Builders of injection moulding machines and presses want to turn the hydraulic pump only as fast as each part of the cycle needs. They need an air-cooled servo motor for that pump. It is sold through drive and hydraulics dealers, so one motor has to suit many machines, and a dealer's fitter must be able to service it with hand tools. Many halls have no cooling water.

The motor runs day and night in oil mist and dust. It moves oil at speed, then holds pressure almost at a standstill. A bell housing carried by the machine bolts to the motor's flange and takes the torque reaction. The motor's weight rests on a flat bed or on two rails under its foot bolts. A crane lifts it by two slings, each up to 30° from vertical. The customer's drive accepts the usual kinds of shaft feedback and temperature sensor. The power cable is 16 mm thick, and 230 V single-phase is at hand.

The maker has mills, grinders, presses, a winding room, a test bay and lathes for work up to 300 mm long. It buys castings, forgings, extrusions, mouldings, sheet metal, weldments, laminations and coatings.

| Need | Target or limit |
|---|---|
| Rating | 130 N m at 1500 rpm, 20.4 kW, 380 V |
| Peak torque | 350 N m, briefly |
| Pressure holding | 130 N m continuously at 100 rpm |
| Air; protection | up to 40 °C; IP54 |
| Flange | IEC FF215: spigot 180 mm, four M12 on 215 mm |
| Shaft end | 38 k6 × 80 mm, key 10 × 8 × 70 mm, hub up to 5 kg |
| Feet | shaft 118 mm above bed; M10 bolts 254 mm across, 264 mm along, first row 37 mm behind flange face |
| Length behind flange face | 450 mm |
| Width; height above bed | 310 mm; 320 mm |
| Mass | 80 kg |
| Volume | 2,000 a year |

## Design

## What the pump asks

The rating is 130 N m × 157 rad/s = 20.4 kW. At an estimated 93% efficiency the loss is 20.4/0.93 − 20.4 = 1.5 kW. Copper loss follows torque, so most of this heat remains while the motor holds pressure at 100 rpm. That case decides the kind of cooling. The 350 N m peak sizes the metal.

## Shedding 1.5 kW near a standstill

The shaft height allows a body at most 236 mm across, less the feet.

| Option | At the brief's limits | Result |
|---|---|---|
| Ribs in still air | 60 K rise at 10 W/m²K needs 2.5 m²; a body 236 mm square and 450 mm long has 0.42 m² of sides | Ribs would have to multiply that by six |
| Fan on the motor shaft | At 100 rpm it gives 1/15 of its full-speed flow | Fails when holding pressure |
| Fan with its own motor, in a shroud | Full flow at any shaft speed | Chosen |

A bought 172 mm fan on 230 V blows forward between a ribbed housing, 186 mm across, and a shroud, 213 mm across. The air leaves behind the flange. The shroud clears the rear foot bar by 118 − 106.5 − 10 = 1.5 mm, so it can hardly grow.

The shroud panels lie bare on the housing's ribs, in heat paste, and have nine inner fins each, so they shed heat too. The rear shield is a 176 mm disc with ears for its screws, which leaves most of the housing's grooves open to the air.

I estimate 0.05 m³/s and 26 W/K. The housing then rises 1500/26 = 58 K, to about 100 °C in 40 °C air, and the winding reaches about 140 °C. Only a heat run can confirm this. The copper alone makes 3 × 38² × 0.35 = 1.5 kW hot, so the iron's loss at 1500 rpm must still be added.

## Making torque across 0.7 mm

The rotor is 105.6 mm across and 200 mm long. Rated torque needs a gap shear of 130/(2π × 0.0528² × 0.2) = 37 kPa, and the peak needs 100 kPa.

Surface magnets would hang on hot glue unless a sleeve held them. A sleeve of 1 mm would widen the 0.7 mm gap to 1.7 mm. I bury 32 flat NdFeB blocks in the laminations instead. Four 50 mm packets, each turned 1.875° from the last, spread one slot pitch over the rotor's length against cogging.

The stator has 48 slots for eight poles. Each phase has 88 turns of seven 0.9 mm wires, 4.45 mm² together. The estimated 38 A gives 8.5 A/mm². Class H insulation, good for 180 °C, leaves the hot winding room for peaks.

## Holding the core in hot aluminium

The housing is an extrusion, because grooves 3 mm wide and 7 mm deep are too fine for a sand casting. Its wall is at least 4.2 mm over the core.

The core is 0.25 mm larger than its 170 mm seat. At 150 °C the bore grows 23×10⁻⁶ × 130 × 170 = 0.51 mm, so the housing drops over the core. At 105 °C, a little above the estimate, it outgrows the core by 0.16 mm. The remaining 0.09 mm gives about 1.8 MPa, which at a friction of 0.1 holds some 1,600 N m, or 1,070 N m at the seat's JS8 limit.

The shields are ductile iron. An aluminium bearing seat would loosen by 11×10⁻⁶ × 85 × 80 = 0.075 mm when hot.

## The torque's way to the coupling

There is no gearbox. The weak points at 350 N m are:

- **Shaft:** 50 MPa in torsion, counting only the 33 mm core under the keyway. Fatigue at its notch is still to be worked out.
- **Key:** 350/0.019 = 18.4 kN. On a hub flank of 60 × 2.6 mm that is 118 MPa.
- **Front shield joint:** eight M6 screws at 97 mm radius. At 9 kN each and a friction of 0.15 they hold about 1,050 N m.

A 6209 bearing fixes the shaft in front. A 6208 floats behind against a wave spring, so heat can lengthen the shaft freely. The 5 kg hub adds only about 60 N to the front bearing. The shaft seal stands 1.5 mm behind the shaft's shoulder, clear of a hub drawn home.

The fan turns on its own bearings and needs about 0.1 N m at 2500 rpm, or 26 W, from 53 W input.

## Feedback beside a hot bearing

An optical encoder's electronics would sit against a shield near 100 °C. A size 21 resolver has only iron and windings there, and the drive decodes it. It sits in the rear shield under a sealed cover.

## Pieces and processes

At 2,000 a year dies pay for the intricate pieces. Flat metal ones need none.

| Pieces | Material | Process and its demand |
|---|---|---|
| Housing | aluminium 6063-T6 | Extruded; stator seat and registers milled in one setting |
| Four shroud panels | aluminium 6063-T6 | One extrusion; only holes and windows differ |
| Shields | ductile iron | Sand cast with draft; turned and drilled |
| Stator core, rotor packets | M270-35A | Bought as bonded stacks |
| Shaft | 42CrMo4 | Milled, as 407 mm exceeds the lathes; seats ground between centres |
| Rotor end plates | stainless 304 | Laser cut, bored |
| Bearing retainer | S235 | Turned from tube |
| Terminal box, lid, resolver cover | aluminium A380 | Die cast; drafted walls |
| Rear cover, lifting lugs | S235 | Laser cut flat |
| Foot bars; foot spacers | S235; 11SMnPb30 | Sawn and drilled; turned |
| Box spacers | aluminium 6061-T6 | Turned |
| Nameplate | aluminium 5052-H32 | Laser cut |
| Gaskets | silicone sponge | Die cut |
| Shaft protector | TPE | Injection moulded |

Bearings, seals, magnets, resolver, fan, terminals, glands and screws are bought.

## Wires out of the heat

The phase leads rise through a neck that joins the terminal box to the housing, and end on three M6 posts. The 16 mm power cable enters through a PG21 gland, and signals through a 17-pin M23 socket. The resolver cable runs outside the winding room, through the air duct to a plug under its cover. Thermistors in all three phases trip at 150 °C. The supply, the housing strap and the fan lead each have their own earth screw.

## Building it and changing a fan

1. Wind the stator and lower the hot housing over it.
2. Build the rotor packet by packet, then add the bearings and front shield.
3. Guide the rotor in; fit the rear shield and resolver.
4. Fit the panels and box, then close the resolver cover through the shroud's open end.
5. Connect the leads; fit the fan, lid, lugs and feet.

To change the fan, a fitter removes eight screws, draws out the rear cover with the fan, unplugs it and undoes the fan's own four screws. The terminal box stays shut.

## Check against the brief

| Target | Verdict |
|---|---|
| 130 N m at 1500 rpm, 380 V | To be tested; estimated 38 A at 360 V |
| 350 N m peak | Torque to be tested, at an estimated 120 A; hot magnets' resistance to it to be calculated |
| 130 N m at 100 rpm, 40 °C air | To be tested in a heat run |
| IP54 | To be tested; the fan and its plug, in the open duct, need an IP54 rating, not specified yet |
| Flange, shaft end, feet | Met: 180 mm spigot, 14.5 mm holes on 215 mm; 38 k6 × 80 mm, key 10 × 8 × 70 mm; foot holes 254 × 264 mm, first at 37 mm, shaft at 118 mm |
| Bed or two rails | Met: 66 MPa in a foot bar at 80 kg; S235 yields at 235 MPa |
| 5 kg hub | Met: 60 N on a bearing rated above 30 kN |
| Two-sling lift | To be tested; about 86 MPa in a lug at 80 kg |
| Length behind flange face 450 mm | Met: 403 mm over the fan screws |
| Width 310 mm | Met: 278 mm |
| Height 320 mm | Met: 284.5 mm over the lid screws |
| Mass 80 kg | Estimated 69 kg; to be weighed |
| 2,000 a year | Processes chosen for it; output to be proved |
| Hand tools | Met for the fan, with hex keys; new bearings need a rotor guide, not designed yet |
| Day-and-night running | Not shown; grease life near 100 °C to be worked out |

Weak spots:

- The winding runs only about 10 K below its trip point; if iron loss uses that up, it needs a stronger fan. At 120 A, or 27 A/mm², copper heats by about 5 K/s, so the drive must keep peaks to a second or two when the motor is hot. The buyer has yet to say if that is enough.
- The housing outgrows the iron registers. Their 0.08 mm play becomes about 0.24 mm, and the screws' clamping must then keep the shields centred, which must be calculated before release.
- The feet carry weight. They are not sized to take peak torque without the flange.
- Oil and dust will collect in the air duct, which needs cleaning; trials must set how often.

design.py (build123d, millimetres) builds the pieces and their assembly, and ends with product, the parts list, where each made piece names the folder of its shop programs. Its other words: bodies: what moves as one, the first standing still; joins: how the copies of a body hold; joints: a tree, each at 0 in the pose drawn; loose: taken away before the rest moves; cables: drawn only; order: each copy with the way it comes from, and how far; show: about six seconds of the product at work; in_place: wound, tied or threaded where it sits; yearly: how many are made in a year; spec: the ratings, loads, sizes and flows of such a product; drives: what moves each axis; tools: tool points with their payload; tolerances: datums, sizes and fits that matter, by piece. Part 1 of 3:

FILE: design.py
"""Fan-cooled permanent-magnet servo motor for hydraulic pumps: 200 frame, 8 poles, 130 N m at 1500 rpm."""
import math

from build123d import *

# Stations (_X) are measured along the shaft from the flange face; heights (_V) from the shaft's axis.

SHAFT_HEIGHT = 118
KEY_ANGLE = 120  # the key stands 30 degrees off the top

# Screws: pitch, tap drill, clearance hole
PITCH = {2.5: 0.45, 3: 0.5, 4: 0.7, 5: 0.8, 6: 1, 8: 1.25, 10: 1.5, 12: 1.75}
TAP_DRILL = {2.5: 2.05, 3: 2.5, 4: 3.3, 5: 4.2, 6: 5, 8: 6.8, 12: 10.2}
CLEAR = {2.5: 2.9, 3: 3.4, 4: 4.5, 5: 5.5, 6: 6.6, 8: 9}
POINT = 140  # drill point
LEAD = 0.5  # lead-in chamfer
FOAM_T, FOAM_GAP = 3, 2  # the gaskets' closed-cell silicone sponge, and the gap that pads or spacers leave it
SEAL_WASHER = {4: (4.2, 8, 1), 5: (5.2, 9, 1)}  # DIN 7603 A: bore, outside, thickness
LOCK_WASHER, PLAIN_WASHER, THICK_WASHER = (6.4, 12, 0.5), (6.4, 12, 1.6), (6.4, 17, 3)  # M6: DIN 137, ISO 7089, DIN 6340

# Front shield
FLANGE, FLANGE_T, FLANGE_CUT = 200, 18, 18
SPIGOT_D, SPIGOT_BORE, SPIGOT_H = 180, 166, 4  # IEC 60072 FF215
BOLT_CIRCLE, BOLT_HOLE = 215, 14.5  # IEC 60072 FF215
POCKETS, POCKET_R, POCKET_DEPTH, POCKET_RIB, POCKET_DRAFT = 8, (63, 78), 7, 8, 8  # ribbed face
FRONT_HUB_D, FRONT_HUB_X, FRONT_WEB_X = 106, 34.5, 21
SEAL, SEAL_X = (45, 62, 7), 1.5  # DIN 3760; it and the face round it stand back from the shaft's shoulder, so that a hub drawn home runs clear
SEAL_STOP_D, SEAL_STOP_X, FRONT_RELIEF_D = 54, 10.5, 74
CAST_DRAFT, CAST_FILLET, DIE_FILLET = 3, 3, 0.6

# Joint between each shield and the housing
REGISTER_PLAY, REGISTER_H, REGISTER_BORE = 0.08, 7, 156  # H7/f6
ORING_CORD, ORING_DEPTH, ORING_GROOVE, ORING_AT = 2.5, 2, 3.15, 3.4
ORING_STRETCH = 4  # a free ring's bore is this much under its groove's floor, so that it lies tight as the shield goes in
SHIELD_SCREW, SHIELD_SCREW_AT = (6, 25), (82, 52.5)
SHIELD_SINK, SHIELD_TAP = (11, 6.5), (19, 21.5)  # counterbore; thread and drill depth
DOWEL, DOWEL_AT, DOWEL_HOLE, DOWEL_PRESS = (4, 12), (-85, -38), 7, 0.02  # clocks the shields
DOWEL_CLEAR = 4.3  # its hole in a shield, which the register alone centres

# Housing
HOUSING, HOUSING_L = 186, 294
HOUSING_END_X = FLANGE_T + HOUSING_L
SCOOP_R, FIN_R = 17.5, 0.8
GROOVES = [(16, 19, 5), (22.5, 25.5, 7), (29, 33.5, 9), (42, 46, 11), (49.5, 52.5, 5)]  # from, to, depth
FOOT_PAD_GROOVES = (2, 3)  # left out underneath, where the feet screw in
STATOR_D, FRONT_REGISTER_D, HOUSING_RAW_BORE = 170, 168, 164  # the step between the two bores stops the stator
LEAD_WAY, LEAD_WAY_X = (20, 24, 7), 294  # opening for the leads: length, width, corner
BOND_X, BOND_FACE = 272, (22, 0.5)  # bare seat of the earth strap
NECK_WAY, NECK_X = (46, *LEAD_WAY[1:]), 281  # the box's neck stands round both
LOCK_SCREW, LOCK_DOG, LOCK_TIP_V, LOCK_X = (6, 8), (4, 1.5), 83.7, 250  # ISO 4028: its dog runs in the core's groove and clocks the hot housing

# Stator
STACK_X, STACK_L, SHEET_T = 62, 200, 0.35
STACK_END_X = STACK_X + STACK_L
STATOR_BORE = 107
STATOR_SHRINK = 0.25
GUIDE_W, GUIDE_FLOOR_V = 4.2, 83.3
SLOTS, TOOTH_W, SLOT_MOUTH, SLOT_R, SLOT_CORNER = 48, 3.4, 2.2, (54.2, 54.8, 77), 1  # radii of lip, shoulder and root
LINER_T, LINER_CUFF, WEDGE_T = 0.25, 3.5, 0.8
TURNS, STRANDS, WIRE_D = 11, 7, 0.9  # 77 wires, 0.99 over the enamel: n d2 fills 75 % of the lined slot's 100 mm2 and 77 % of a head
HEAD_R, HEAD_FIRST, HEAD_W, HEAD_ROUND = (69.5, 81.5), 7, 8.5, 2  # three planes of coil heads
KNEE_R, KNEE_ANGLE, KNEE_CUT = 56.5, 14.5, 3  # two coil sides on their way from the slots to their heads
TAPE_T, BANDAGE_T = 0.25, 0.5
EXIT_R, EXIT_HOLE, LEAD_D = 63, 6, 4  # the coils' ends leave the knees along the axis, inside the heads, and so clear the housing as it goes on
SENSOR, SENSOR_PLAY = (3.5, 9), 0.1  # over its two sleeves

# Rotor
POLES, ROTOR_D, ROTOR_VALLEY_D = 8, 105.6, 103.6  # lobed poles
CORE_SEAT_D, CORE_PRESS = 54, 0.03  # about 30 kN a packet
MAGNET, MAGNET_R, MAGNET_PLAY, MAGNET_ROWS = (6, 33, 49.6), 42.2, 0.2, 4  # a magnet ends inside its packet, clear of the next one
PACKET_L = STACK_L / MAGNET_ROWS
SKEW = 360 / SLOTS / MAGNET_ROWS  # from packet to packet: one slot over the rotor's length, against cogging and ripple
TAB_W, TAB_PLAY, TAB_FLOOR_R = 10, 0.1, 24
TIE_ROD, TIE_CIRCLE, TIE_RODS = (5, 224), 70, 4
END_PLATE_D, END_PLATE_T, END_PLATE_BORE, END_PLATE_PRESS = 100, 6, 52, 0.06

# Shaft
SHAFT_END_D, SHAFT_END_L = 38, 80  # IEC 60072, k6
KEY, KEY_DEPTH, KEY_X = (10, 8, 70), 5, -40  # DIN 6885 A
KEYWAY_W = KEY[0] - 0.03  # P9
FRONT_CENTRE, REAR_CENTRE = (12, (28, 33), 15), (6, (16, 20), 8.5)  # DIN 332 DS: thread, its depth and the drill's, countersink
FRONT_BEARING, FRONT_BEARING_X = (45, 85, 19), 13.5  # 6209
REAR_BEARING, REAR_BEARING_X = (40, 80, 18), 277  # 6208
K_FIT, H_FIT = 0.014, 0.02  # m5 on the journals, within k6 on the shaft's end, and H7 in the shields
CLIP_T, CLIP_GROOVE_W, CLIP_GROOVE_DEPTH = 1.75, 1.85, 1.25  # DIN 471
RELIEF, SHAFT_LEAD_ANGLE = (2, 0.3), 30  # at ground shoulders; lead-ins
JOURNAL_END_X, TAIL_COLLAR_D = 300, 18
RETAINER_T, RETAINER_SCREW, RETAINER_CIRCLE, RETAINER_SINK = 7, (5, 35), 96, (9.5, 8)
RETAINER_X = FRONT_HUB_X + 0.3  # it stands off the hub, so that its screws clamp the bearing
PROTECTOR_WALL, PROTECTOR_GRIP, PROTECTOR_DRAFT = 0.8, 0.6, 0.55
PROTECTOR_RIDGE_R, PROTECTOR_RIDGE_START = 24, 0.5

# Rear shield, resolver and its cover
REAR_PLATE_D, REAR_EAR, REAR_T = 176, 13, 8  # no wider than the floors of the housing's grooves, so that the air enters them
REAR_HUB_D, REAR_HUB_X, REAR_WEB_X = 102, 275, 306
REAR_FACE_X = HOUSING_END_X + REAR_T
SPRING, SPRING_GAP = (70, 79, 0.8), 3  # wave spring: bore, outside, strip
SPRING_FREE, SPRING_PRELOAD = 5, 0.3  # it is squeezed by 2 and presses with 300 N, but is drawn only 0.3 over its gap
REAR_PASS_D, WELL_D, WELL_X = 46, 100, 311
RESOLVER, RESOLVER_X, RESOLVER_FLANGE, RESOLVER_GROOVE = (32, 52.4, 27), 304, 7.5, (2, 1.7)  # size 21: bore, outside, length
RESOLVER_ROTOR, RESOLVER_ROTOR_X, RESOLVER_SCREW = (12.7, 31.4, 22), 306, (6, 16)
CLAMP, CLAMP_CIRCLE, CLAMP_SCREW = (11, 1.5), 61, (4, 8)
CLAMP_X = RESOLVER_X + RESOLVER_FLANGE
CONNECTOR, CONNECTOR_Y, WELL_LEAD_X = (12, 24, 10), 37, 315.5
LEAD_GROOVE, LEAD_GROOVE_V = 8, (24, 68)  # the resolver's cable is laid into it from behind, so that nothing is threaded through the shield
LEAD_BUSH, LEAD_BUSH_V = (9.2, 14, LEAD_GROOVE), 45  # drawn free: the groove squeezes it
CAP_D, CAP_T, CAP_DOME, CAP_WALL, CAP_LIP, CAP_DRAFT = 130, 3, (60, 14), 2.5, 4.5, 3
CAP_SCREW, CAP_CIRCLE, CAP_PAD_D = (4, 10), 115, 8

# Shroud
SHROUD, SHROUD_CUT, SHROUD_X, SHROUD_L, PANEL_WALL = 213, 26, 113, 282, 3.5
SHROUD_END_X = SHROUD_X + SHROUD_L
CHANNEL_U, CHANNEL_W, CHANNEL_FLOOR = 37.75, 8, 2.5  # the channels' floors lie bare on the housing's ribs, in heat paste
PANEL_FIN_T, MIDDLE_FINS, MIDDLE_FIN_V, CORNER_FINS = 3, range(-22, 23, 11), 94, [(63, 71), (71.5, 80)]  # inside, in the fan's air: places and tips
T_SLOT_U, T_SLOT_W, T_LIP, T_ROOM = 63, 8, 2.2, (13, 4.5)
CENTRE_LINE, PANEL_R = (1.8, 0.7), 0.5
SEAM_GAP, SEAM_BLOCK, TONGUE, TONGUE_PLAY = 0.4, (12.5, 9.5), (2.2, 2.3), 0.3  # tongue and groove
PORT_AT = (7.8, 5)  # screw port: from the seam, under the face
PANEL_SCREW, PANEL_SCREW_X, PANEL_TAP = (4, 10), (133, 196, 259), (9, 11)
COVER_T, COVER_SCREW, COVER_TAP = 4, (4, 12), 11
FAN_D, FAN_L, FAN_THROAT, FAN_CIRCLE, FAN_FLANGE = 172, 51, 146, 162, 6
FAN_HUB_D, FAN_PIN_D, FAN_BLADES = 72, 40, 5
FAN_PAD, FAN_PAD_AT = (4, 28, 16), (-76, 0, 32)  # for its connector
GUARD_WIRE, GUARD_RINGS = 1.8, range(10, 75, 8)

# Lugs, nameplate, feet
LUG_X, LUG_T, LUG_W, LUG_TOP_W, LUG_R = 168, 4, 42, 25, 3
LUG_BELOW, LUG_KNEE, LUG_TOP, LUG_EYE_AT, LUG_EYE = 9, 21, 75, 50, 18  # from the screws' line
LUG_SCREW, LUG_SCREW_PITCH = (5, 10), 21
SLOT_NUT, SLOT_NUT_STEP = (12, 12, 4), (7.5, 2)
PLATE, PLATE_X, PLATE_V, PLATE_R, RIVET_PITCH, RIVET_D = (72, 36.5, 0.5), 265.5, 61.5, 2, (65, 29.5), 2
FOOT, FOOT_X, FOOT_R, FOOT_HOLE, FOOT_HOLE_PITCH = (35, 278, 10), (37, 301), 1, 12, 254
SPACER_D, SPACER_Y = 30, 42
SPACER_H = SHAFT_HEIGHT - HOUSING / 2 - FOOT[2]
FOOT_SCREW, FOOT_SINK, FOOT_TAP = (8, 35), 1, (13, 15)

# Terminal box; places inside are from the middle of its underside
BOX_X, BOX, BOX_H, BOX_R, BOX_WALL, BOX_FRONT_WALL, BOX_EDGE_R = 289, 129.5, 51, 12, 3, 6, 3
BOX_DRAFT, BOX_INNER_DRAFT = 1, 1.5
RIM, RIM_T, RIM_R = 137, 4, 4
BOX_GASKET, LID_GASKET_R, BOX_SPACER_D = 124, 21, 7.5
BOX_V = SHROUD / 2 + FOAM_GAP
NECK_WALL, NECK_H = 3.5, (SHROUD - HOUSING) / 2
LID, LID_T, LID_R, LID_SKIRT, LID_CROWN, LID_DRAFT = 142, 2, 6, 5, (120, 2, 14), 3
LID_SCREW, LID_SCREW_PITCH, LID_PAD_D = (3, 8), 129, 6.5
LID_V = BOX_V + BOX_H + FOAM_GAP
ENTRY_Z = 28
POWER_ENTRY = (-33, 28.3, 1.588, 36.5)  # place, thread, pitch, spot face: PG21
POWER_CABLE = 16
FAN_ENTRY = (5, 16, 1.5, 24)  # M16
ENTRIES = (POWER_ENTRY, FAN_ENTRY)
SOCKET_Y, SOCKET_HOLE, SOCKET_FACE = 38, 20, 34
SOCKET_FLANGE, SOCKET_SCREW, SOCKET_SCREW_PITCH = (25, 3), (2.5, 8), 19.8  # M23 flange socket
BOX_SCREW, BOX_SCREW_AT = (4, 25), [(x, y) for x in (-44, 14) for y in (-CHANNEL_U, CHANNEL_U)]
BOSS_D, BOSS_H = 10, 4
BOSS_Z = BOX_WALL + BOSS_H
BOARD, BOARD_AT, BOARD_SCREW, BOARD_SCREW_PITCH = (22, 86, 10), (36, 0), (4, 16), 76
POST, POST_PITCH, POST_SCREW, BARRIER_H = (12, 4), 22, (6, 10), 14
RING_LUG, EARTH_LUG = (11, 1, 21, 6.5, 7), (11, 0.8, 19, 6.5, 4.5)  # DIN 46237: eye, thickness, reach, hole, barrel
STRIP, STRIP_AT, STRIP_WAYS, STRIP_PITCH, STRIP_SCREW, STRIP_SCREW_PITCH = (76, 14, 13), (-12, 52), 8, 7.6, (3, 10), 69
CAPACITOR, CAPACITOR_AT, CAPACITOR_TAB = (24, 36, 14), (-44, -16), 2  # at its screw
EARTH_BOSS_D, EARTH_Z, EARTH_STOCK, EARTH_SCREW = 13, 9, 0.5, (6, 10)  # one spot-faced boss for each earth conductor
SUPPLY_EARTH_AT, STRAP_AT, FAN_EARTH_AT = (-20, -46), (BOND_X - BOX_X, -27), (10, 25)
STRAP, STRAP_RISE_Y = (12, 2, 6.5), -8  # width, thickness, holes
HARNESS_D, HARNESS_GRIP = 3.8, 0.3  # the resolver's and the fan's cable
GROMMET, GROMMET_AT = (14, 17, 1.5), [(46, 49.5), (46, -49.5)]  # groove, flange, lip; the plugs pass their holes


def tan(degrees):
    return math.tan(math.radians(degrees))


def polar(r, degrees):
    return r * math.cos(math.radians(degrees)), r * math.sin(math.radians(degrees))


def circle_of(d, count, start=0):
    return [polar(d / 2, start + 360 * k / count) for k in range(count)]


def corners(x, y):
    return [(x / 2, y / 2), (-x / 2, y / 2), (-x / 2, -y / 2), (x / 2, -y / 2)]


def eightfold(a, b):
    return corners(2 * a, 2 * b) + corners(2 * b, 2 * a)


def at_seam(back, under):
    """A place on a panel's slanted edge: back from the seam, and under the face."""
    middle = (SHROUD - SHROUD_CUT) / 2
    return middle - (back + under) / math.sqrt(2), middle + (back - under) / math.sqrt(2)


SHIELD_SCREWS = eightfold(*SHIELD_SCREW_AT)
FLANGE_BOLTS = circle_of(BOLT_CIRCLE, 4, 45)
RETAINER_SCREWS = circle_of(RETAINER_CIRCLE, 4, 45)
TIES = circle_of(TIE_CIRCLE, TIE_RODS, 45)
CLAMPS = circle_of(CLAMP_CIRCLE, 3, 60)
CAP_SCREWS = circle_of(CAP_CIRCLE, 4)
FAN_SCREWS = circle_of(FAN_CIRCLE, 4, 45)
COVER_SCREWS = eightfold(*at_seam(*PORT_AT))
PORTS = [(side * at_seam(*PORT_AT)[0], at_seam(*PORT_AT)[1]) for side in (-1, 1)]
PANEL_SCREWS = [(u, x) for x in PANEL_SCREW_X for u in (-CHANNEL_U, CHANNEL_U)]
BOX_SCREWS = [(y, BOX_X + x) for x, y in BOX_SCREW_AT]
FOOT_SCREWS = [(y, x) for x in FOOT_X for y in (-SPACER_Y, SPACER_Y)]
RIVETS = [(PLATE_V + v, PLATE_X + x) for x, v in corners(*RIVET_PITCH)]
LID_SCREWS = corners(LID_SCREW_PITCH, LID_SCREW_PITCH)
BOARD_SCREWS = [(BOARD_AT[0], BOARD_AT[1] + side * BOARD_SCREW_PITCH / 2) for side in (-1, 1)]
STRIP_SCREWS = [(STRIP_AT[0] + side * STRIP_SCREW_PITCH / 2, STRIP_AT[1]) for side in (-1, 1)]
SOCKET_SCREWS = corners(SOCKET_SCREW_PITCH, SOCKET_SCREW_PITCH)
EARTHS = [SUPPLY_EARTH_AT, STRAP_AT, FAN_EARTH_AT]
BOSSES = {3: STRIP_SCREWS, 4: [*BOARD_SCREWS, CAPACITOR_AT]}
FRONT_BEARING_END_X = FRONT_BEARING_X + FRONT_BEARING[2]
REAR_BEARING_END_X = REAR_BEARING_X + REAR_BEARING[2]
RESOLVER_ROTOR_END_X = RESOLVER_ROTOR_X + RESOLVER_ROTOR[2]
PANEL_FLOOR_V = HOUSING / 2 + CHANNEL_FLOOR
BOX_SPACER_H = BOX_V - PANEL_FLOOR_V
SIDES = {"top": 0, "near": 90, "bottom": 180, "far": 270}
BASE = (Align.CENTER, Align.CENTER, Align.MIN)
HANG = (Align.CENTER, Align.CENTER, Align.MAX)


def turned(points, rounds=(), radius=0.0, arc=360):
    """A solid of revolution about Z from (r, z) points; the points listed in rounds are filleted."""
    with BuildPart() as body:
        with BuildSketch(Plane.XZ) as half:
            Polygon(*points, align=None)
            if rounds:
                fillet([v for v in half.vertices() if any(math.dist((v.X, v.Y), p) < 1e-6 for p in rounds)], radius)
        revolve(half.sketch, Axis.Z, arc)
    return body.part


def ring(bore, outside, z0, z1):
    return turned([(bore / 2, z0), (outside / 2, z0), (outside / 2, z1), (bore / 2, z1)])


def blind(d, depth, thread=0, thread_depth=0):
    """A drilled hole from z = 0 downward with its point; its thread is at the major diameter."""
    mouth = [(thread / 2, 0), (thread / 2, -thread_depth), (d / 2, -thread_depth)] if thread else [(d / 2, 0)]
    return turned([(0, 0), *mouth, (d / 2, -depth), (0, -depth - d / 2 / tan(POINT / 2))])


def tapped(size, depths):
    return blind(TAP_DRILL[size], depths[1], size, depths[0])


def seat(at, way=(0, 0, 1)):
    """A place whose z points along way."""
    return Location(Plane(origin=at, z_dir=way))


def on_side(side, u, v, z):
    """A place on one of the four long sides, z pointing outward."""
    return Rot(0, 0, SIDES[side]) * seat((u, v, z), (0, 1, 0))


# ---------------------------------------------------------------- frame


def face_pockets():
    """The cast pockets between the ribs of the flange's face."""
    with BuildPart() as pockets:
        with BuildSketch(Plane.XY.offset(-SPIGOT_H)) as plan:
            flare = SPIGOT_H * tan(POCKET_DRAFT)
            Circle(POCKET_R[1] + flare)
            Circle(POCKET_R[0] - flare, mode=Mode.SUBTRACT)
            with PolarLocations(POCKET_R[1], POCKETS):
                Rectangle(POCKET_R[1], POCKET_RIB - 2 * flare, mode=Mode.SUBTRACT)
            fillet(plan.vertices(), 5)
        extrude(plan.sketch, SPIGOT_H + POCKET_DEPTH, dir=(0, 0, 1), taper=POCKET_DRAFT)
        fillet(pockets.edges().group_by(Axis.Z)[-1], CAST_FILLET)
    return pockets.part


def register(bore, face, way):
    """The outline of a shield's register with its O-ring groove, from the joint face outward."""
    r, floor, z0, z1 = (bore - REGISTER_PLAY) / 2, bore / 2 - ORING_DEPTH, ORING_AT - ORING_GROOVE / 2, ORING_AT + ORING_GROOVE / 2
    steps = [(r, 0), (r, z0), (floor, z0), (floor, z1), (r, z1), (r, REGISTER_H - LEAD), (r - LEAD, REGISTER_H), (REGISTER_BORE / 2, REGISTER_H)]
    return [(r, face + way * z) for r, z in steps]


FRONT_REGISTER, REAR_REGISTER = register(FRONT_REGISTER_D, FLANGE_T, 1), register(STATOR_D, 0, -1)
FRONT_TROUGH = [(REGISTER_BORE / 2 - (FLANGE_T + REGISTER_H - FRONT_WEB_X) * tan(CAST_DRAFT), FRONT_WEB_X), (FRONT_HUB_D / 2 + (FRONT_HUB_X - FRONT_WEB_X) * tan(CAST_DRAFT), FRONT_WEB_X)]
FRONT_BORE_R = (FRONT_BEARING[1] + H_FIT) / 2
SPIGOT_OUTSIDE = [(SPIGOT_D / 2 - LEAD, -SPIGOT_H), (SPIGOT_D / 2, LEAD - SPIGOT_H), (SPIGOT_D / 2, 0)]
SEAL_SEAT = [(SPIGOT_BORE / 2, -SPIGOT_H), (SPIGOT_BORE / 2, SEAL_X), (SEAL[1] / 2 + LEAD, SEAL_X), (SEAL[1] / 2, SEAL_X + LEAD), (SEAL[1] / 2, SEAL_X + SEAL[2]), (SEAL_STOP_D / 2, SEAL_X + SEAL[2])]
FRONT_SEAT = [(FRONT_BORE_R + LEAD, FRONT_HUB_X), (FRONT_BORE_R, FRONT_HUB_X - LEAD), (FRONT_BORE_R, FRONT_BEARING_X), (FRONT_RELIEF_D / 2, FRONT_BEARING_X),
              (FRONT_RELIEF_D / 2, SEAL_STOP_X), (SEAL_STOP_D / 2, SEAL_STOP_X)]


def make_front_shield():
    body = turned([*SPIGOT_OUTSIDE, (SPIGOT_D / 2, FLANGE_T), *FRONT_REGISTER, *FRONT_TROUGH, (FRONT_HUB_D / 2, FRONT_HUB_X), *FRONT_SEAT, *SEAL_SEAT[::-1]], FRONT_TROUGH, CAST_FILLET)
    pockets, dowel = face_pockets(), blind(DOWEL_CLEAR, DOWEL_HOLE)
    with BuildPart() as shield:
        with BuildSketch() as plate:
            Rectangle(FLANGE, FLANGE)
            chamfer(plate.vertices(), FLANGE_CUT)
            Circle(FRONT_REGISTER_D / 2, mode=Mode.SUBTRACT)
        extrude(amount=FLANGE_T)
        add(body)
        add(pockets, mode=Mode.SUBTRACT)
        with Locations(FLANGE_BOLTS):
            Hole(BOLT_HOLE / 2)
        with Locations([seat((x, y, 0), (0, 0, -1)) for x, y in SHIELD_SCREWS]):
            CounterBoreHole(CLEAR[6] / 2, SHIELD_SINK[0] / 2, SHIELD_SINK[1])
        with Locations([seat((x, y, 0), (0, 0, -1)) for x, y in RETAINER_SCREWS]):
            CounterBoreHole(CLEAR[5] / 2, RETAINER_SINK[0] / 2, RETAINER_SINK[1])
        with Locations((*DOWEL_AT, FLANGE_T)):
            add(dowel, mode=Mode.SUBTRACT)
    return shield.part


def scooped_square(size, scoop):
    """A square whose corners are scooped out round the flange bolts."""
    with BuildSketch() as plan:
        Rectangle(size, size)
        with PolarLocations(BOLT_CIRCLE / 2, 4, 45):
            Circle(scoop, mode=Mode.SUBTRACT)
            for turn in (-45, 45):
                Rectangle(2 * scoop, 2 * scoop, rotation=turn, align=(Align.MIN, Align.CENTER), mode=Mode.SUBTRACT)
    return plan.sketch


def housing_section():
    outline = scooped_square(HOUSING, SCOOP_R)
    with BuildSketch() as section:
        add(outline)
        for side, angle in SIDES.items():
            for k, (start, end, depth) in enumerate(GROOVES):
                if side != "bottom" or k not in FOOT_PAD_GROOVES:
                    with Locations([Rot(0, 0, angle) * Pos(way * (start + end) / 2, HOUSING / 2) for way in (-1, 1)]):
                        SlotOverall(2 * depth, end - start, rotation=90, mode=Mode.SUBTRACT)
        fillet([v for v in section.vertices() if max(abs(v.X), abs(v.Y)) > HOUSING / 2 - 1e-6], FIN_R)
        Circle(HOUSING_RAW_BORE / 2, mode=Mode.SUBTRACT)
    return section.sketch


def make_housing():
    """Built from its front face, which lies at FLANGE_T."""
    section, front, seat_r, stop = housing_section(), FRONT_REGISTER_D / 2, STATOR_D / 2, STACK_X - FLANGE_T
    bore = turned([(0, 0), (front + LEAD, 0), (front, LEAD / tan(30)), (front, stop), (seat_r, stop), (seat_r, HOUSING_L - LEAD / tan(30)), (seat_r + LEAD, HOUSING_L), (0, HOUSING_L)])
    shield_hole, panel_hole, foot_hole, dowel = tapped(6, SHIELD_TAP), tapped(4, PANEL_TAP), tapped(8, FOOT_TAP), blind(DOWEL[0] - DOWEL_PRESS, DOWEL_HOLE)
    ends = [(0, (0, 0, -1)), (HOUSING_L, (0, 0, 1))]
    with BuildPart() as housing:
        extrude(section, HOUSING_L)
        add(bore, mode=Mode.SUBTRACT)
        with Locations([seat((x, y, z), way) for z, way in ends for x, y in SHIELD_SCREWS]):
            add(shield_hole, mode=Mode.SUBTRACT)
        with Locations([seat((*DOWEL_AT, z), way) for z, way in ends]):
            add(dowel, mode=Mode.SUBTRACT)
        with Locations([on_side(side, u, HOUSING / 2, x - FLANGE_T) for side in SIDES for u, x in PANEL_SCREWS + BOX_SCREWS * (side == "top")]):
            add(panel_hole, mode=Mode.SUBTRACT)
        with Locations([on_side("bottom", u, HOUSING / 2, x - FLANGE_T) for u, x in FOOT_SCREWS]):
            add(foot_hole, mode=Mode.SUBTRACT)
        with BuildSketch(Plane.XZ.offset(-HOUSING / 2)):
            with Locations((0, LEAD_WAY_X - FLANGE_T)):
                RectangleRounded(*LEAD_WAY, rotation=90)
            with Locations((0, LOCK_X - FLANGE_T)):
                Circle(LOCK_SCREW[0] / 2)
            with Locations((0, BOND_X - FLANGE_T)):
                Circle(EARTH_SCREW[0] / 2)
        extrude(amount=HOUSING / 4, mode=Mode.SUBTRACT)
        with Locations(on_side("top", 0, HOUSING / 2, BOND_X - FLANGE_T)):
            Hole(BOND_FACE[0] / 2, BOND_FACE[1])
    return housing.part


# The rear shield is built from its joint face, which lies at HOUSING_END_X.
REAR_BORE_R = (REAR_BEARING[1] + H_FIT) / 2
REAR_TROUGH = [(REGISTER_BORE / 2 - CAST_FILLET, REAR_WEB_X - HOUSING_END_X), (REAR_HUB_D / 2 + (REAR_WEB_X - REAR_HUB_X) * tan(CAST_DRAFT), REAR_WEB_X - HOUSING_END_X)]
REAR_SEAT = [(r, x - HOUSING_END_X) for r, x in [(REAR_BORE_R + LEAD, REAR_HUB_X), (REAR_BORE_R, REAR_HUB_X + LEAD), (REAR_BORE_R, REAR_BEARING_END_X + SPRING_GAP), (REAR_PASS_D / 2, REAR_BEARING_END_X + SPRING_GAP)]]
WELL = [(r, x - HOUSING_END_X) for r, x in [(WELL_D / 2 + LEAD, REAR_FACE_X), (WELL_D / 2, REAR_FACE_X - LEAD), (WELL_D / 2, WELL_X), (RESOLVER[1] / 2 + LEAD, WELL_X), (RESOLVER[1] / 2, WELL_X - LEAD),
                                            (RESOLVER[1] / 2, RESOLVER_X), (REAR_PASS_D / 2, RESOLVER_X)]]
CLAMP_TAP, CAP_TAP = (8, 9.5), (8, 10)


def rear_plate(z0, z1):
    """The rear shield's drafted plate: a disc with an ear at each screw, one of them wide for the dowel."""
    less = 2 * z0 * tan(CAST_DRAFT / 2)
    with BuildSketch() as wide_ear:
        Polygon((0, 0), DOWEL_AT, min(SHIELD_SCREWS, key=lambda place: math.dist(place, DOWEL_AT)), align=None)
        offset(amount=(REAR_EAR - less) / 2)
    with BuildPart() as plate:
        with BuildSketch(Plane.XY.offset(z0)) as plan:
            Circle((REAR_PLATE_D - less) / 2)
            for place in SHIELD_SCREWS:
                if place[1] > 0:
                    SlotCenterPoint((0, 0), place, REAR_EAR - less)
            add(wide_ear.sketch)
            fillet([v for v in plan.vertices() if math.isclose(2 * math.hypot(v.X, v.Y), REAR_PLATE_D - less, abs_tol=1e-4)], CAST_FILLET)
        extrude(plan.sketch, z1 - z0, taper=CAST_DRAFT / 2)
    return plate.part


def make_rear_shield():
    plate = rear_plate(0, REAR_T)
    hub = turned([(0, 0), *REAR_REGISTER, *REAR_TROUGH, (REAR_HUB_D / 2, REAR_HUB_X - HOUSING_END_X), (0, REAR_HUB_X - HOUSING_END_X)], REAR_TROUGH[1:], CAST_FILLET)
    bore = turned([(0, REAR_SEAT[0][1]), *REAR_SEAT, *WELL[::-1], (0, REAR_T)])
    clamp_hole, cap_hole = tapped(4, CLAMP_TAP), tapped(4, CAP_TAP)
    with BuildPart() as shield:
        add([plate, hub])
        add(bore, mode=Mode.SUBTRACT)
        with Locations(SHIELD_SCREWS):
            Hole(CLEAR[6] / 2)
        with Locations(DOWEL_AT):
            Hole(DOWEL_CLEAR / 2)
        with Locations([(x, y, WELL_X - HOUSING_END_X) for x, y in CLAMPS]):
            add(clamp_hole, mode=Mode.SUBTRACT)
        with Locations([(x, y, REAR_T) for x, y in CAP_SCREWS]):
            add(cap_hole, mode=Mode.SUBTRACT)
        with BuildSketch(Plane.XY.offset(REAR_T)):
            with Locations((CONNECTOR_Y, sum(LEAD_GROOVE_V) / 2)):
                SlotOverall(LEAD_GROOVE_V[1] - LEAD_GROOVE_V[0], LEAD_GROOVE, rotation=90)
        extrude(amount=-LEAD_GROOVE, mode=Mode.SUBTRACT)
    return shield.part


RETAINER_NOSE = [(FRONT_BEARING[1] / 2 - 0.1 - LEAD, FRONT_BEARING_END_X - RETAINER_X), (FRONT_BEARING[1] / 2 - 0.1, FRONT_BEARING_END_X - RETAINER_X + LEAD), (FRONT_BEARING[1] / 2 - 0.1, 0)]


def make_bearing_retainer():
    """Its nose holds the front bearing's outer ring."""
    body = turned([(FRONT_RELIEF_D / 2, RETAINER_NOSE[0][1]), *RETAINER_NOSE, (FRONT_HUB_D / 2, 0), (FRONT_HUB_D / 2, RETAINER_T), (FRONT_RELIEF_D / 2, RETAINER_T)])
    with BuildPart() as retainer:
        add(body)
        with Locations(RETAINER_SCREWS):
            Hole(RETAINER_SCREW[0] / 2)
    return retainer.part


def resolver_cover_casting():
    r, h, lean, lip = CAP_DOME[0] / 2, CAP_DOME[1], tan(CAP_DRAFT), WELL_D / 2 - 0.3
    inside = [(r + h * lean, 0), (r, h)]
    outside = [(r + CAP_WALL - CAP_WALL * lean, h + CAP_WALL), (r + CAP_WALL + (h - CAP_T) * lean, CAP_T)]
    pilot = [(lip, 0), (lip - CAP_LIP * lean, -CAP_LIP), (lip - CAP_WALL + CAP_LIP * lean, -CAP_LIP), (lip - CAP_WALL, 0)]
    body = turned([(0, h + CAP_WALL), *outside, (CAP_D / 2 - CAP_T * lean, CAP_T), (CAP_D / 2, 0), *pilot, *inside, (0, h)], inside + outside, 2)
    with BuildPart() as cover:
        add(body)
        with Locations(CAP_SCREWS):  # pads that limit the gasket's squeeze
            Cone(CAP_PAD_D / 2 - 0.2, CAP_PAD_D / 2, FOAM_GAP, align=HANG)
        fillet([e for e in cover.edges().filter_by(GeomType.CIRCLE) if lip - 3 < e.radius < lip + 1 or math.isclose(2 * e.radius, CAP_PAD_D)], DIE_FILLET)
    return cover.part


def make_resolver_cover():
    casting = resolver_cover_casting()
    with BuildPart() as cover:
        add(casting)
        with Locations(CAP_SCREWS):
            Hole(CLEAR[4] / 2)
    return cover.part


def make_resolver_gasket():
    with BuildPart() as gasket:
        with BuildSketch():
            Circle(CAP_D / 2)
            Circle(WELL_D / 2 + LEAD, mode=Mode.SUBTRACT)
            with Locations(CAP_SCREWS):
                Circle((CAP_PAD_D + LEAD) / 2, mode=Mode.SUBTRACT)
        extrude(amount=FOAM_T)
    return gasket.part


# ---------------------------------------------------------------- stator

SLOT_PITCH = 360 / SLOTS


def slot_half_width(r, less=0.0):
    """Half the slot's width beside a parallel tooth."""
    return r * tan(SLOT_PITCH / 2) - TOOTH_W / 2 - less


def slot_room(r0, r1, less):
    return [(r0, -slot_half_width(r0, less)), (r1, -slot_half_width(r1, less)), (r1, slot_half_width(r1, less)), (r0, slot_half_width(r0, less))]


def chamfered_room(r0, less):
    """The slot from r0 to its root, less a wall, with the root's corners cut."""
    root, cut = SLOT_R[2] - less, SLOT_CORNER
    half = [(r0, slot_half_width(r0, less)), (root - cut, slot_half_width(root - cut, less)), (root, slot_half_width(root, less) - cut)]
    return [(r, -w) for r, w in half] + half[::-1]


def slot_outline():
    mouth = [(SLOT_R[0], SLOT_MOUTH / 2), (STATOR_BORE / 2 - 1, SLOT_MOUTH / 2)]
    return [*[(r, -w) for r, w in mouth[::-1]], *chamfered_room(SLOT_R[1], 0), *mouth]


def make_stator_core():
    """Some 570 bonded sheets, drawn as one body."""
    with BuildPart() as core:
        with BuildSketch():
            Circle((STATOR_D + STATOR_SHRINK) / 2)
            Circle(STATOR_BORE / 2, mode=Mode.SUBTRACT)
            with PolarLocations(0, SLOTS, SLOT_PITCH / 2):
                Polygon(*slot_outline(), align=None, mode=Mode.SUBTRACT)
            with Locations((0, GUIDE_FLOOR_V)):
                Rectangle(GUIDE_W, GUIDE_W, align=(Align.CENTER, Align.MIN), mode=Mode.SUBTRACT)
        extrude(amount=STACK_L)
    return core.part


def make_slot_liners():
    """A U of aramid paper in each slot."""
    with BuildSketch() as liner:
        Polygon(*chamfered_room(SLOT_R[1], 0), align=None)
        Polygon(*chamfered_room(SLOT_R[1] - 1, LINER_T), align=None, mode=Mode.SUBTRACT)
    with BuildPart() as liners:
        with BuildSketch(Plane.XY.offset(-LINER_CUFF)):
            with PolarLocations(0, SLOTS, SLOT_PITCH / 2):
                add(liner.sketch)
        extrude(amount=STACK_L + 2 * LINER_CUFF)
    return liners.part


def make_slot_wedges():
    with BuildPart() as wedges:
        with BuildSketch(Plane.XY.offset(-LINER_CUFF)):
            with PolarLocations(0, SLOTS, SLOT_PITCH / 2):
                Polygon(*slot_room(SLOT_R[1], SLOT_R[1] + WEDGE_T, LINER_T), align=None)
        extrude(amount=STACK_L + 2 * LINER_CUFF)
    return wedges.part


PHASES = range(3)
HEAD_ENDS = [HEAD_FIRST + HEAD_W + phase * (HEAD_W + 2 * TAPE_T) for phase in PHASES]  # from the core
KNEE_ANGLES = [90 + (1 - phase) * 2 * SLOT_PITCH for phase in PHASES]  # the knees under the box's neck
LEAD_EXITS = [polar(EXIT_R, angle + side * SLOT_PITCH / 2) for angle, side in zip(KNEE_ANGLES, (-1, 1, 1))]
STAR_EXITS = [polar(EXIT_R, angle + 180) for angle in KNEE_ANGLES]
SENSORS = [(phase, KNEE_ANGLES[phase] - 360 / POLES + side * SLOT_PITCH / 2) for phase, side in ((0, -1), (1, -1), (2, -1), (0, 1))]  # a thermistor in each phase, then the sensor


def winding_ends(phase, more=0.0):
    """A phase's knees and heads at both ends of the core, grown by more."""
    near, far, gap = HEAD_ENDS[phase] - HEAD_W - more, HEAD_ENDS[phase] + more, 2 * TAPE_T - more
    inner, under, middle, arc = KNEE_R - more, HEAD_R[0] - gap, sum(HEAD_R) / 2, KNEE_ANGLE + (2 * SLOT_PITCH - KNEE_ANGLE) * more / TAPE_T
    knee = dict.fromkeys([(SLOT_R[1] + WEDGE_T - more, LINER_CUFF), (SLOT_R[2] - LINER_T + 3 * more, LINER_CUFF), (under, HEAD_FIRST - gap), (under, near), (middle, near), (middle, far),
                          (inner + KNEE_CUT, far), (inner, far - KNEE_CUT), (inner, HEAD_FIRST)])
    head = [(HEAD_R[0] - more, near), (HEAD_R[1] + more, near), (HEAD_R[1] + more, far), (HEAD_R[0] - more, far)]
    knees, heads = turned(list(knee), arc=arc), turned(head, head, HEAD_ROUND + more)
    with BuildPart() as ends:
        with Locations((0, 0, STACK_L)):
            add(heads)
            with PolarLocations(0, POLES, KNEE_ANGLES[phase] - arc / 2):
                add(knees)
        mirror(about=Plane.XY.offset(STACK_L / 2))
    return ends.part


def sensor_beds(phase):
    """Where the sensors' tips lie in a phase's rear knees."""
    return [(*polar(EXIT_R, angle), STACK_L + HEAD_ENDS[phase] - SENSOR[1]) for k, angle in SENSORS if k == phase]


def make_winding(phase):
    """One phase: eight coils over five slots each; coils that touch, and the links between them, are drawn as one bundle."""
    ends = winding_ends(phase)
    with BuildPart() as winding:
        with BuildSketch(Plane.XY.offset(-LINER_CUFF)):
            for side in (-1, 1):
                with PolarLocations(0, POLES, KNEE_ANGLES[phase] + side * SLOT_PITCH / 2):
                    Polygon(*chamfered_room(SLOT_R[1] + WEDGE_T, LINER_T), align=None)
        extrude(amount=STACK_L + 2 * LINER_CUFF)
        add(ends)
        with Locations(sensor_beds(phase)):
            Cylinder((SENSOR[0] + SENSOR_PLAY) / 2, SENSOR[1], align=BASE, mode=Mode.SUBTRACT)
    return winding.part


def make_phase_tape(phase):
    """Aramid tape round all of a phase that lies outside the slots: two layers part it from the next phase, one from the frame."""
    outside, inside = winding_ends(phase, TAPE_T), winding_ends(phase)
    with BuildPart() as tape:
        add(outside)
        add(inside, mode=Mode.SUBTRACT)
        with BuildSketch(Plane.XY.offset(STACK_L + HEAD_ENDS[phase] - TAPE_T)):
            with Locations(LEAD_EXITS[phase], STAR_EXITS[phase], *[bed[:2] for bed in sensor_beds(phase)]):
                Circle(EXIT_HOLE / 2)
        extrude(amount=2 * TAPE_T, mode=Mode.SUBTRACT)
    return tape.part


def make_bandage():
    """Glass tape that laces the three heads of one end together, drawn as a plain band."""
    bore = 2 * (HEAD_R[1] + TAPE_T)
    return ring(bore, bore + 2 * BANDAGE_T, HEAD_FIRST, HEAD_ENDS[-1])


def make_star_point():
    """The sleeved link on which the three phases end; built from the core's rear face."""
    z0, r0, r1, over = HEAD_ENDS[-1] + 1, EXIT_R - LEAD_D / 2 - LEAD, EXIT_R + LEAD_D / 2 + LEAD, SLOT_PITCH / 2
    section = [(r0, z0), (r1, z0), (r1, z0 + LEAD_D), (r0, z0 + LEAD_D)]
    bar = turned(section, section, LEAD_D / 4, KNEE_ANGLES[0] - KNEE_ANGLES[-1] + 2 * over)
    with BuildPart() as link:
        with Locations(Rot(0, 0, KNEE_ANGLES[-1] + 180 - over)):
            add(bar)
        for (x, y), z in zip(STAR_EXITS, HEAD_ENDS):
            with Locations((x, y, z)):
                Cylinder(LEAD_D / 2, z0 + LEAD_D / 2 - z, align=BASE)
    return link.part


def make_sensor():
    with BuildPart() as sensor:
        Cylinder(SENSOR[0] / 2, SENSOR[1], align=BASE)
        fillet(sensor.edges().group_by(Axis.Z)[0], SENSOR[0] / 4)
    return sensor.part


# ---------------------------------------------------------------- rotor

TAB = (TAB_FLOOR_R + 0.3, TAB_W - TAB_PLAY)


ROW_SKEWS = [(row - (MAGNET_ROWS - 1) / 2) * SKEW for row in range(MAGNET_ROWS)]


def packet_of(skew):
    """Some 140 bonded sheets round one row of magnets, drawn as one body, simplified.
    The poles stand off the tab by skew; turned over, the packet serves for the opposite skew."""
    half = 180 / POLES
    with BuildPart() as packet:
        with BuildSketch():
            with BuildLine():
                for k in range(POLES):
                    pole = 2 * k * half + skew
                    ThreePointArc(polar(ROTOR_VALLEY_D / 2, pole - half), polar(ROTOR_D / 2, pole), polar(ROTOR_VALLEY_D / 2, pole + half))
            make_face()
            Circle(CORE_SEAT_D / 2, mode=Mode.SUBTRACT)
            with Locations((TAB[0], 0)):
                Rectangle(TAB_W / 2, TAB[1], align=(Align.MIN, Align.CENTER))
            with PolarLocations(MAGNET_R, POLES, skew):
                Rectangle(MAGNET[0] + MAGNET_PLAY, MAGNET[1] + MAGNET_PLAY, align=(Align.MIN, Align.CENTER), mode=Mode.SUBTRACT)
            with Locations(TIES):
                Circle(CLEAR[5] / 2, mode=Mode.SUBTRACT)
        extrude(amount=PACKET_L)
    return packet.part


def make_rotor_packet():
    return packet_of(ROW_SKEWS[-2])


def make_outer_rotor_packet():
    return packet_of(ROW_SKEWS[-1])


def make_magnet():
    with BuildPart() as magnet:
        Box(*MAGNET, align=(Align.MIN, Align.CENTER, Align.MIN))
        chamfer(magnet.edges().filter_by(Axis.Z), 0.3)
    return magnet.part


def make_end_plate():
    """Keeps the magnets in; the rotor is balanced on it."""
    with BuildPart() as plate:
        Cylinder(END_PLATE_D / 2, END_PLATE_T, align=BASE)
        with Locations((0, 0, END_PLATE_T)):
            CounterSinkHole(END_PLATE_BORE / 2, END_PLATE_BORE / 2 + LEAD, counter_sink_angle=90)
        with Locations(TIES):
            Hole(CLEAR[5] / 2)
    return plate.part


END_R, FRONT_JOURNAL_R, REAR_JOURNAL_R = [(d + K_FIT) / 2 for d in (SHAFT_END_D, FRONT_BEARING[0], REAR_BEARING[0])]
CORE_R, STEP_R, RESOLVER_SEAT_R = (CORE_SEAT_D + CORE_PRESS) / 2, (END_PLATE_BORE + END_PLATE_PRESS) / 2, RESOLVER_ROTOR[0] / 2 - 0.01
PLATE_START_X, CORE_END_X, TAIL_END_X = STACK_X - END_PLATE_T, STACK_END_X - 1, RESOLVER_ROTOR_END_X - 1
# The shaft's steps from each end toward the core's seat: radius, from, to, lead-in
FRONT_STEPS = [(END_R, -SHAFT_END_L, 0, 2 * LEAD), (FRONT_JOURNAL_R, 0, FRONT_BEARING_END_X, LEAD), (STEP_R, FRONT_BEARING_END_X, STACK_X, 0.3)]
REAR_STEPS = [(RESOLVER_SEAT_R, TAIL_END_X, RESOLVER_ROTOR_X, LEAD), (TAIL_COLLAR_D / 2, RESOLVER_ROTOR_X, JOURNAL_END_X, 0), (REAR_JOURNAL_R, JOURNAL_END_X, REAR_BEARING_X, LEAD),
              (STEP_R, REAR_BEARING_X, CORE_END_X, LEAD), (CORE_R, CORE_END_X, STACK_X, LEAD)]
# Its reliefs and circlip grooves: radius, from, to
FRONT_GROOVES = [(SHAFT_END_D / 2 - RELIEF[1], -RELIEF[0], 0), (FRONT_BEARING[0] / 2 - CLIP_GROOVE_DEPTH, FRONT_BEARING_X - CLIP_GROOVE_W, FRONT_BEARING_X),
                 (FRONT_BEARING[0] / 2 - RELIEF[1], FRONT_BEARING_END_X - RELIEF[0], FRONT_BEARING_END_X)]
REAR_GROOVES = [(RESOLVER_ROTOR[0] / 2 - RELIEF[1], RESOLVER_ROTOR_X, RESOLVER_ROTOR_X + RELIEF[0]), (REAR_BEARING[0] / 2 - CLIP_GROOVE_DEPTH, REAR_BEARING_END_X, REAR_BEARING_END_X + CLIP_GROOVE_W),
                (REAR_BEARING[0] / 2 - RELIEF[1], REAR_BEARING_X, REAR_BEARING_X + RELIEF[0])]
TAB_GROOVE_X = (STACK_X - TAB_W / 2, REAR_BEARING_X + TAB_W / 2)  # for the rotor packets' tabs


def stepped(steps):
    """The outline of a row of steps, each with its lead-in."""
    return list(dict.fromkeys(p for r, z0, z1, lead in steps for p in ((r - lead, z0), (r, z0 + math.copysign(lead / tan(SHAFT_LEAD_ANGLE), z1 - z0)), (r, z1))))


def make_shaft():
    """One piece, with all its seats ground between its two centres."""
    body = turned([(0, -SHAFT_END_L), *stepped(FRONT_STEPS), *stepped(REAR_STEPS)[::-1], (0, TAIL_END_X)])
    grooves = [ring(2 * r, CORE_SEAT_D, z0, z1) for r, z0, z1 in FRONT_GROOVES + REAR_GROOVES]
    centres = [(place, tapped(size, depths), size, sink) for place, (size, depths, sink) in ((seat((0, 0, -SHAFT_END_L), (0, 0, -1)), FRONT_CENTRE), (seat((0, 0, TAIL_END_X)), REAR_CENTRE))]
    with BuildPart() as shaft:
        add(body)
        add(grooves, mode=Mode.SUBTRACT)
        for place, hole, size, sink in centres:
            with Locations(place):
                add(hole, mode=Mode.SUBTRACT)
                CounterSinkHole(TAP_DRILL[size] / 2, sink / 2, sink, 60)
        with BuildSketch(Plane.YZ.offset(SHAFT_END_D / 2 - KEY_DEPTH)):
            with Locations((0, KEY_X)):
                SlotOverall(KEY[2], KEYWAY_W, rotation=90)
        extrude(amount=KEY[1], mode=Mode.SUBTRACT)
        with BuildSketch(Plane.YZ.offset(TAB_FLOOR_R)):
            with Locations((0, sum(TAB_GROOVE_X) / 2)):
                SlotOverall(TAB_GROOVE_X[1] - TAB_GROOVE_X[0], TAB_W, rotation=90)
        extrude(amount=TAB_W, mode=Mode.SUBTRACT)
    return shaft.part


def make_key():
    with BuildPart() as key:
        with BuildSketch(Plane.YZ):
            SlotOverall(KEY[2], KEY[0], rotation=90)
        extrude(amount=KEY[1])
        chamfer(key.edges().group_by(Axis.X)[0] + key.edges().group_by(Axis.X)[-1], 0.4)
    return key.part


PROTECTOR_L = SHAFT_END_L - 1


def protector_form(wall):
    """The protector's inside (wall 0) or outside, from the shaft's end at z = 0 to its mouth."""
    r, flare = (SHAFT_END_D - PROTECTOR_GRIP) / 2 + wall, PROTECTOR_L * tan(PROTECTOR_DRAFT)
    ridge, width = PROTECTOR_RIDGE_R - PROTECTOR_WALL - flare + wall, KEY[0] + 2 * wall
    sleeve = turned([(0, -wall), (r, -wall), (r + flare, PROTECTOR_L), (0, PROTECTOR_L)], [(r, -wall)], 1.2 + wall)
    with BuildPart() as form:
        with BuildSketch(Plane.XY.offset(PROTECTOR_RIDGE_START - wall)):
            RectangleRounded(ridge, width, 0.6 + wall, align=(Align.MIN, Align.CENTER))
        extrude(amount=PROTECTOR_L - PROTECTOR_RIDGE_START + wall, taper=-PROTECTOR_DRAFT)
        fillet(form.edges().group_by(Axis.Z)[0], 0.4 + wall)
        add(sleeve)
    return form.part


def make_shaft_protector():
    outside, inside = protector_form(PROTECTOR_WALL), protector_form(0)
    with BuildPart() as protector:
        add(outside)
        add(inside, mode=Mode.SUBTRACT)
    return protector.part

# ---------------------------------------------------------------- shroud


def panel_section():
    """One extrusion serves all four sides: it lies above the axis, a tongue on one edge and a groove in the other."""
    face, back, lip = SHROUD / 2, SHROUD / 2 - PANEL_WALL, SHROUD / 2 - T_LIP
    c0, c1 = CHANNEL_U - CHANNEL_W / 2, CHANNEL_U + CHANNEL_W / 2
    m0, m1, t0, t1, floor = T_SLOT_U - T_SLOT_W / 2, T_SLOT_U + T_SLOT_W / 2, T_SLOT_U - T_ROOM[0] / 2, T_SLOT_U + T_ROOM[0] / 2, lip - T_ROOM[1]
    knee, gap, middle = face - SHROUD_CUT, SEAM_GAP / 2, SEAM_BLOCK[1] / 2
    outside = [(CENTRE_LINE[0] / 2, face), (c0, face), (c0, PANEL_FLOOR_V), (c1, PANEL_FLOOR_V), (c1, face), (m0, face), (m0, lip), (t0, lip), (t0, floor), (t1, floor), (t1, lip), (m1, lip), (m1, face),
               (knee, face), at_seam(gap, 0)]
    inside = [at_seam(gap, SEAM_BLOCK[1]), at_seam(*SEAM_BLOCK), at_seam(SEAM_BLOCK[0], PANEL_WALL), (knee - PANEL_WALL * tan(22.5), back), (t1 + PANEL_WALL, back), (t1 + PANEL_WALL, floor - PANEL_WALL),
              (t0 - PANEL_WALL, floor - PANEL_WALL), (t0 - PANEL_WALL, back), (c1 + PANEL_WALL, back), (c1 + PANEL_WALL, HOUSING / 2), (c0 - PANEL_WALL, HOUSING / 2), (c0 - PANEL_WALL, back)]
    tongue, groove = [[at_seam(gap, middle - w), at_seam(gap + reach, middle - w), at_seam(gap + reach, middle + w), at_seam(gap, middle + w)]
                      for reach, w in ((-TONGUE[0] - SEAM_GAP, TONGUE[1] / 2), (TONGUE[0] + TONGUE_PLAY, TONGUE[1] / 2 + TONGUE_PLAY))]
    with BuildSketch() as section:
        Polygon(*[(-u, v) for u, v in outside + groove + inside], *(outside + tongue + inside)[::-1], (0, face - CENTRE_LINE[1]), align=None)
        for u, tip, root in [(u, MIDDLE_FIN_V, back) for u in MIDDLE_FINS] + [(side * u, tip, floor - PANEL_WALL) for side in (-1, 1) for u, tip in CORNER_FINS]:
            with Locations((u, tip)):
                Rectangle(PANEL_FIN_T, root - tip, align=(Align.CENTER, Align.MIN))
        fillet(section.vertices(), PANEL_R)
        with Locations(PORTS):
            Circle(TAP_DRILL[4] / 2, mode=Mode.SUBTRACT)
    return section.sketch


def round_the_way(more):
    """The neck's way, wider by more on each side: length, width, corner."""
    return NECK_WAY[0] + 2 * more, NECK_WAY[1] + 2 * more, NECK_WAY[2] + more


NECK_WINDOW = round_the_way(NECK_WALL + 1.5)
GROMMET_WINDOW, SPACER_WINDOW, RIVET_HOLE = GROMMET[1] + 1, SPACER_D + 1, RIVET_D + 0.1
GROMMET_WINDOWS = [(y, BOX_X + x) for x, y in GROMMET_AT]


def make_panel(side):
    """Built from its front end, which lies at SHROUD_X."""
    section = panel_section()
    holes = {"top": [(CLEAR[4], BOX_SCREWS), (GROMMET_WINDOW, GROMMET_WINDOWS)], "near": [(RIVET_HOLE, RIVETS)], "bottom": [(SPACER_WINDOW, FOOT_SCREWS[2:])], "far": []}
    with BuildPart() as panel:
        extrude(section, SHROUD_L, dir=(0, 0, 1))
        with Locations([(u, v, SHROUD_L) for u, v in PORTS]):
            Hole(COVER_SCREW[0] / 2, COVER_TAP)
        with BuildSketch(Plane.XZ.offset(-SHROUD / 2)):
            for d, places in [(CLEAR[4], PANEL_SCREWS), *holes[side]]:
                with Locations([(u, x - SHROUD_X) for u, x in places]):
                    Circle(d / 2)
            if side == "top":
                with Locations((0, NECK_X - SHROUD_X)):
                    RectangleRounded(*NECK_WINDOW, rotation=90)
        extrude(amount=NECK_H, mode=Mode.SUBTRACT)
    return panel.part


def make_top_panel():
    return make_panel("top")


def make_near_panel():
    return make_panel("near")


def make_bottom_panel():
    return make_panel("bottom")


def make_far_panel():
    return make_panel("far")


def make_rear_cover():
    with BuildPart() as cover:
        with BuildSketch() as plan:
            Rectangle(SHROUD, SHROUD)
            chamfer(plan.vertices(), SHROUD_CUT)
            fillet(plan.vertices(), COVER_T / 2)
            Circle(FAN_THROAT / 2, mode=Mode.SUBTRACT)
            with Locations(COVER_SCREWS + FAN_SCREWS):
                Circle(CLEAR[4] / 2, mode=Mode.SUBTRACT)
        extrude(amount=COVER_T)
    return cover.part


def make_fan_frame():
    """Venturi, struts and stator of the fan."""
    throat, tube, rim = FAN_THROAT / 2, FAN_THROAT / 2 + 3, FAN_D / 2
    venturi = turned([(throat, 0), (rim, 0), (rim, FAN_FLANGE), (tube, FAN_FLANGE), (tube, FAN_L - FAN_FLANGE), (rim, FAN_L - FAN_FLANGE), (rim, FAN_L), (throat, FAN_L)])
    with BuildPart() as frame:
        add(venturi)
        Cylinder(FAN_HUB_D / 2, FAN_FLANGE, align=BASE)
        Cylinder(FAN_PIN_D / 2, FAN_L - 9, align=BASE)
        for turn in (0, 90):
            Box(FAN_THROAT + 2, 5, FAN_FLANGE, rotation=(0, 0, turn), align=BASE)
        with Locations(FAN_PAD_AT):
            Box(*FAN_PAD)
        with Locations([(x, y, FAN_L) for x, y in FAN_SCREWS]):
            Hole(COVER_SCREW[0] / 2, FAN_FLANGE)
    return frame.part


def make_fan_impeller():
    low, high, root, tip = FAN_FLANGE + 2, FAN_L - 4, FAN_HUB_D / 2, FAN_THROAT / 2 - 1.5
    hub = turned([(FAN_PIN_D / 2 + 0.04, low), (root, low), (root, high), (0, high), (0, FAN_L - 8.9), (FAN_PIN_D / 2 + 0.04, FAN_L - 8.9)], [(root, high)], 4)
    edge = Face(Wire.make_polygon([(root - 2, -1.5, low + 1), (tip, -1.5, low + 1), (tip, 1.5, low + 1), (root - 2, 1.5, low + 1)]))
    blade = Solid.extrude_linear_with_rotation(edge, (0, 0, 0), (0, 0, high - low - 6), 52)
    with BuildPart() as impeller:
        add(hub)
        with PolarLocations(0, FAN_BLADES):
            add(blade)
    return impeller.part


def make_fan_guard():
    with BuildPart() as guard:
        with BuildSketch():
            for turn in (45, 135):
                Rectangle(FAN_CIRCLE, GUARD_WIRE, rotation=turn)
            with Locations(FAN_SCREWS):
                Circle(CLEAR[4] / 2 + GUARD_WIRE)
                Circle(CLEAR[4] / 2, mode=Mode.SUBTRACT)
        extrude(amount=GUARD_WIRE)
        with BuildSketch(Plane.XZ):
            with Locations([(r, 1.25 * GUARD_WIRE) for r in GUARD_RINGS]):
                Circle(GUARD_WIRE / 2)
        revolve(axis=Axis.Z)
    return guard.part


def make_lifting_lug():
    with BuildPart() as lug:
        with BuildSketch() as plan:
            half = [(LUG_W / 2, -LUG_BELOW), (LUG_W / 2, LUG_KNEE), (LUG_TOP_W / 2, LUG_TOP)]
            Polygon(*half, *[(-x, y) for x, y in half[::-1]], align=None)
            fillet(plan.vertices(), LUG_R)
            with Locations((0, LUG_EYE_AT)):
                Circle(LUG_EYE / 2, mode=Mode.SUBTRACT)
            with GridLocations(LUG_SCREW_PITCH, 0, 2, 1):
                Circle(CLEAR[5] / 2, mode=Mode.SUBTRACT)
        extrude(amount=LUG_T)
    return lug.part


def make_slot_nut():
    with BuildPart() as nut:
        Box(*SLOT_NUT, align=HANG)
        chamfer(nut.edges().filter_by(Axis.Z), 1)
        Box(SLOT_NUT[0], *SLOT_NUT_STEP, align=BASE)
        Hole(LUG_SCREW[0] / 2)
    return nut.part


def make_nameplate():
    with BuildPart() as plate:
        with BuildSketch():
            RectangleRounded(*PLATE[:2], PLATE_R)
            with Locations(corners(*RIVET_PITCH)):
                Circle(RIVET_HOLE / 2, mode=Mode.SUBTRACT)
        extrude(amount=PLATE[2])
    return plate.part


# ---------------------------------------------------------------- feet

SUNK_HEAD = 2.24  # ISO 10642: the head's diameter over the thread's
FOOT_SINK_D = SUNK_HEAD * FOOT_SCREW[0] + 2 * FOOT_SINK


def make_foot_bar():
    with BuildPart() as bar:
        Box(*FOOT, align=BASE)
        fillet(bar.edges().filter_by(Axis.Y), FOOT_R)
        with GridLocations(0, FOOT_HOLE_PITCH, 1, 2):
            Hole(FOOT_HOLE / 2)
        with Locations([seat((0, y, 0), (0, 0, -1)) for y in (-SPACER_Y, SPACER_Y)]):
            CounterSinkHole(CLEAR[8] / 2, FOOT_SINK_D / 2, counter_sink_angle=90)
    return bar.part


def spacer_of(outside, bore, height):
    with BuildPart() as spacer:
        Cylinder(outside / 2, height, align=BASE)
        chamfer(spacer.edges().group_by(Axis.Z)[-1], LEAD)
        Hole(bore / 2)
    return spacer.part


def make_foot_spacer():
    return spacer_of(SPACER_D, CLEAR[8], SPACER_H)


# ---------------------------------------------------------------- terminal box

NECK_AT = NECK_X - BOX_X
BOX_ROOM = (BOX - BOX_WALL - BOX_FRONT_WALL, BOX - 2 * BOX_WALL, BOX_R)  # at the floor
BOX_ROOM_AT = (BOX_FRONT_WALL - BOX_WALL) / 2


def roots(body, z):
    """The edges at which something stands on the body's largest flat face at height z."""
    level = [f for f in body.faces().filter_by(Plane.XY) if abs(f.center().Z - z) < 1e-6]
    return [e for wire in max(level, key=lambda f: f.area).inner_wires() for e in wire.edges()]
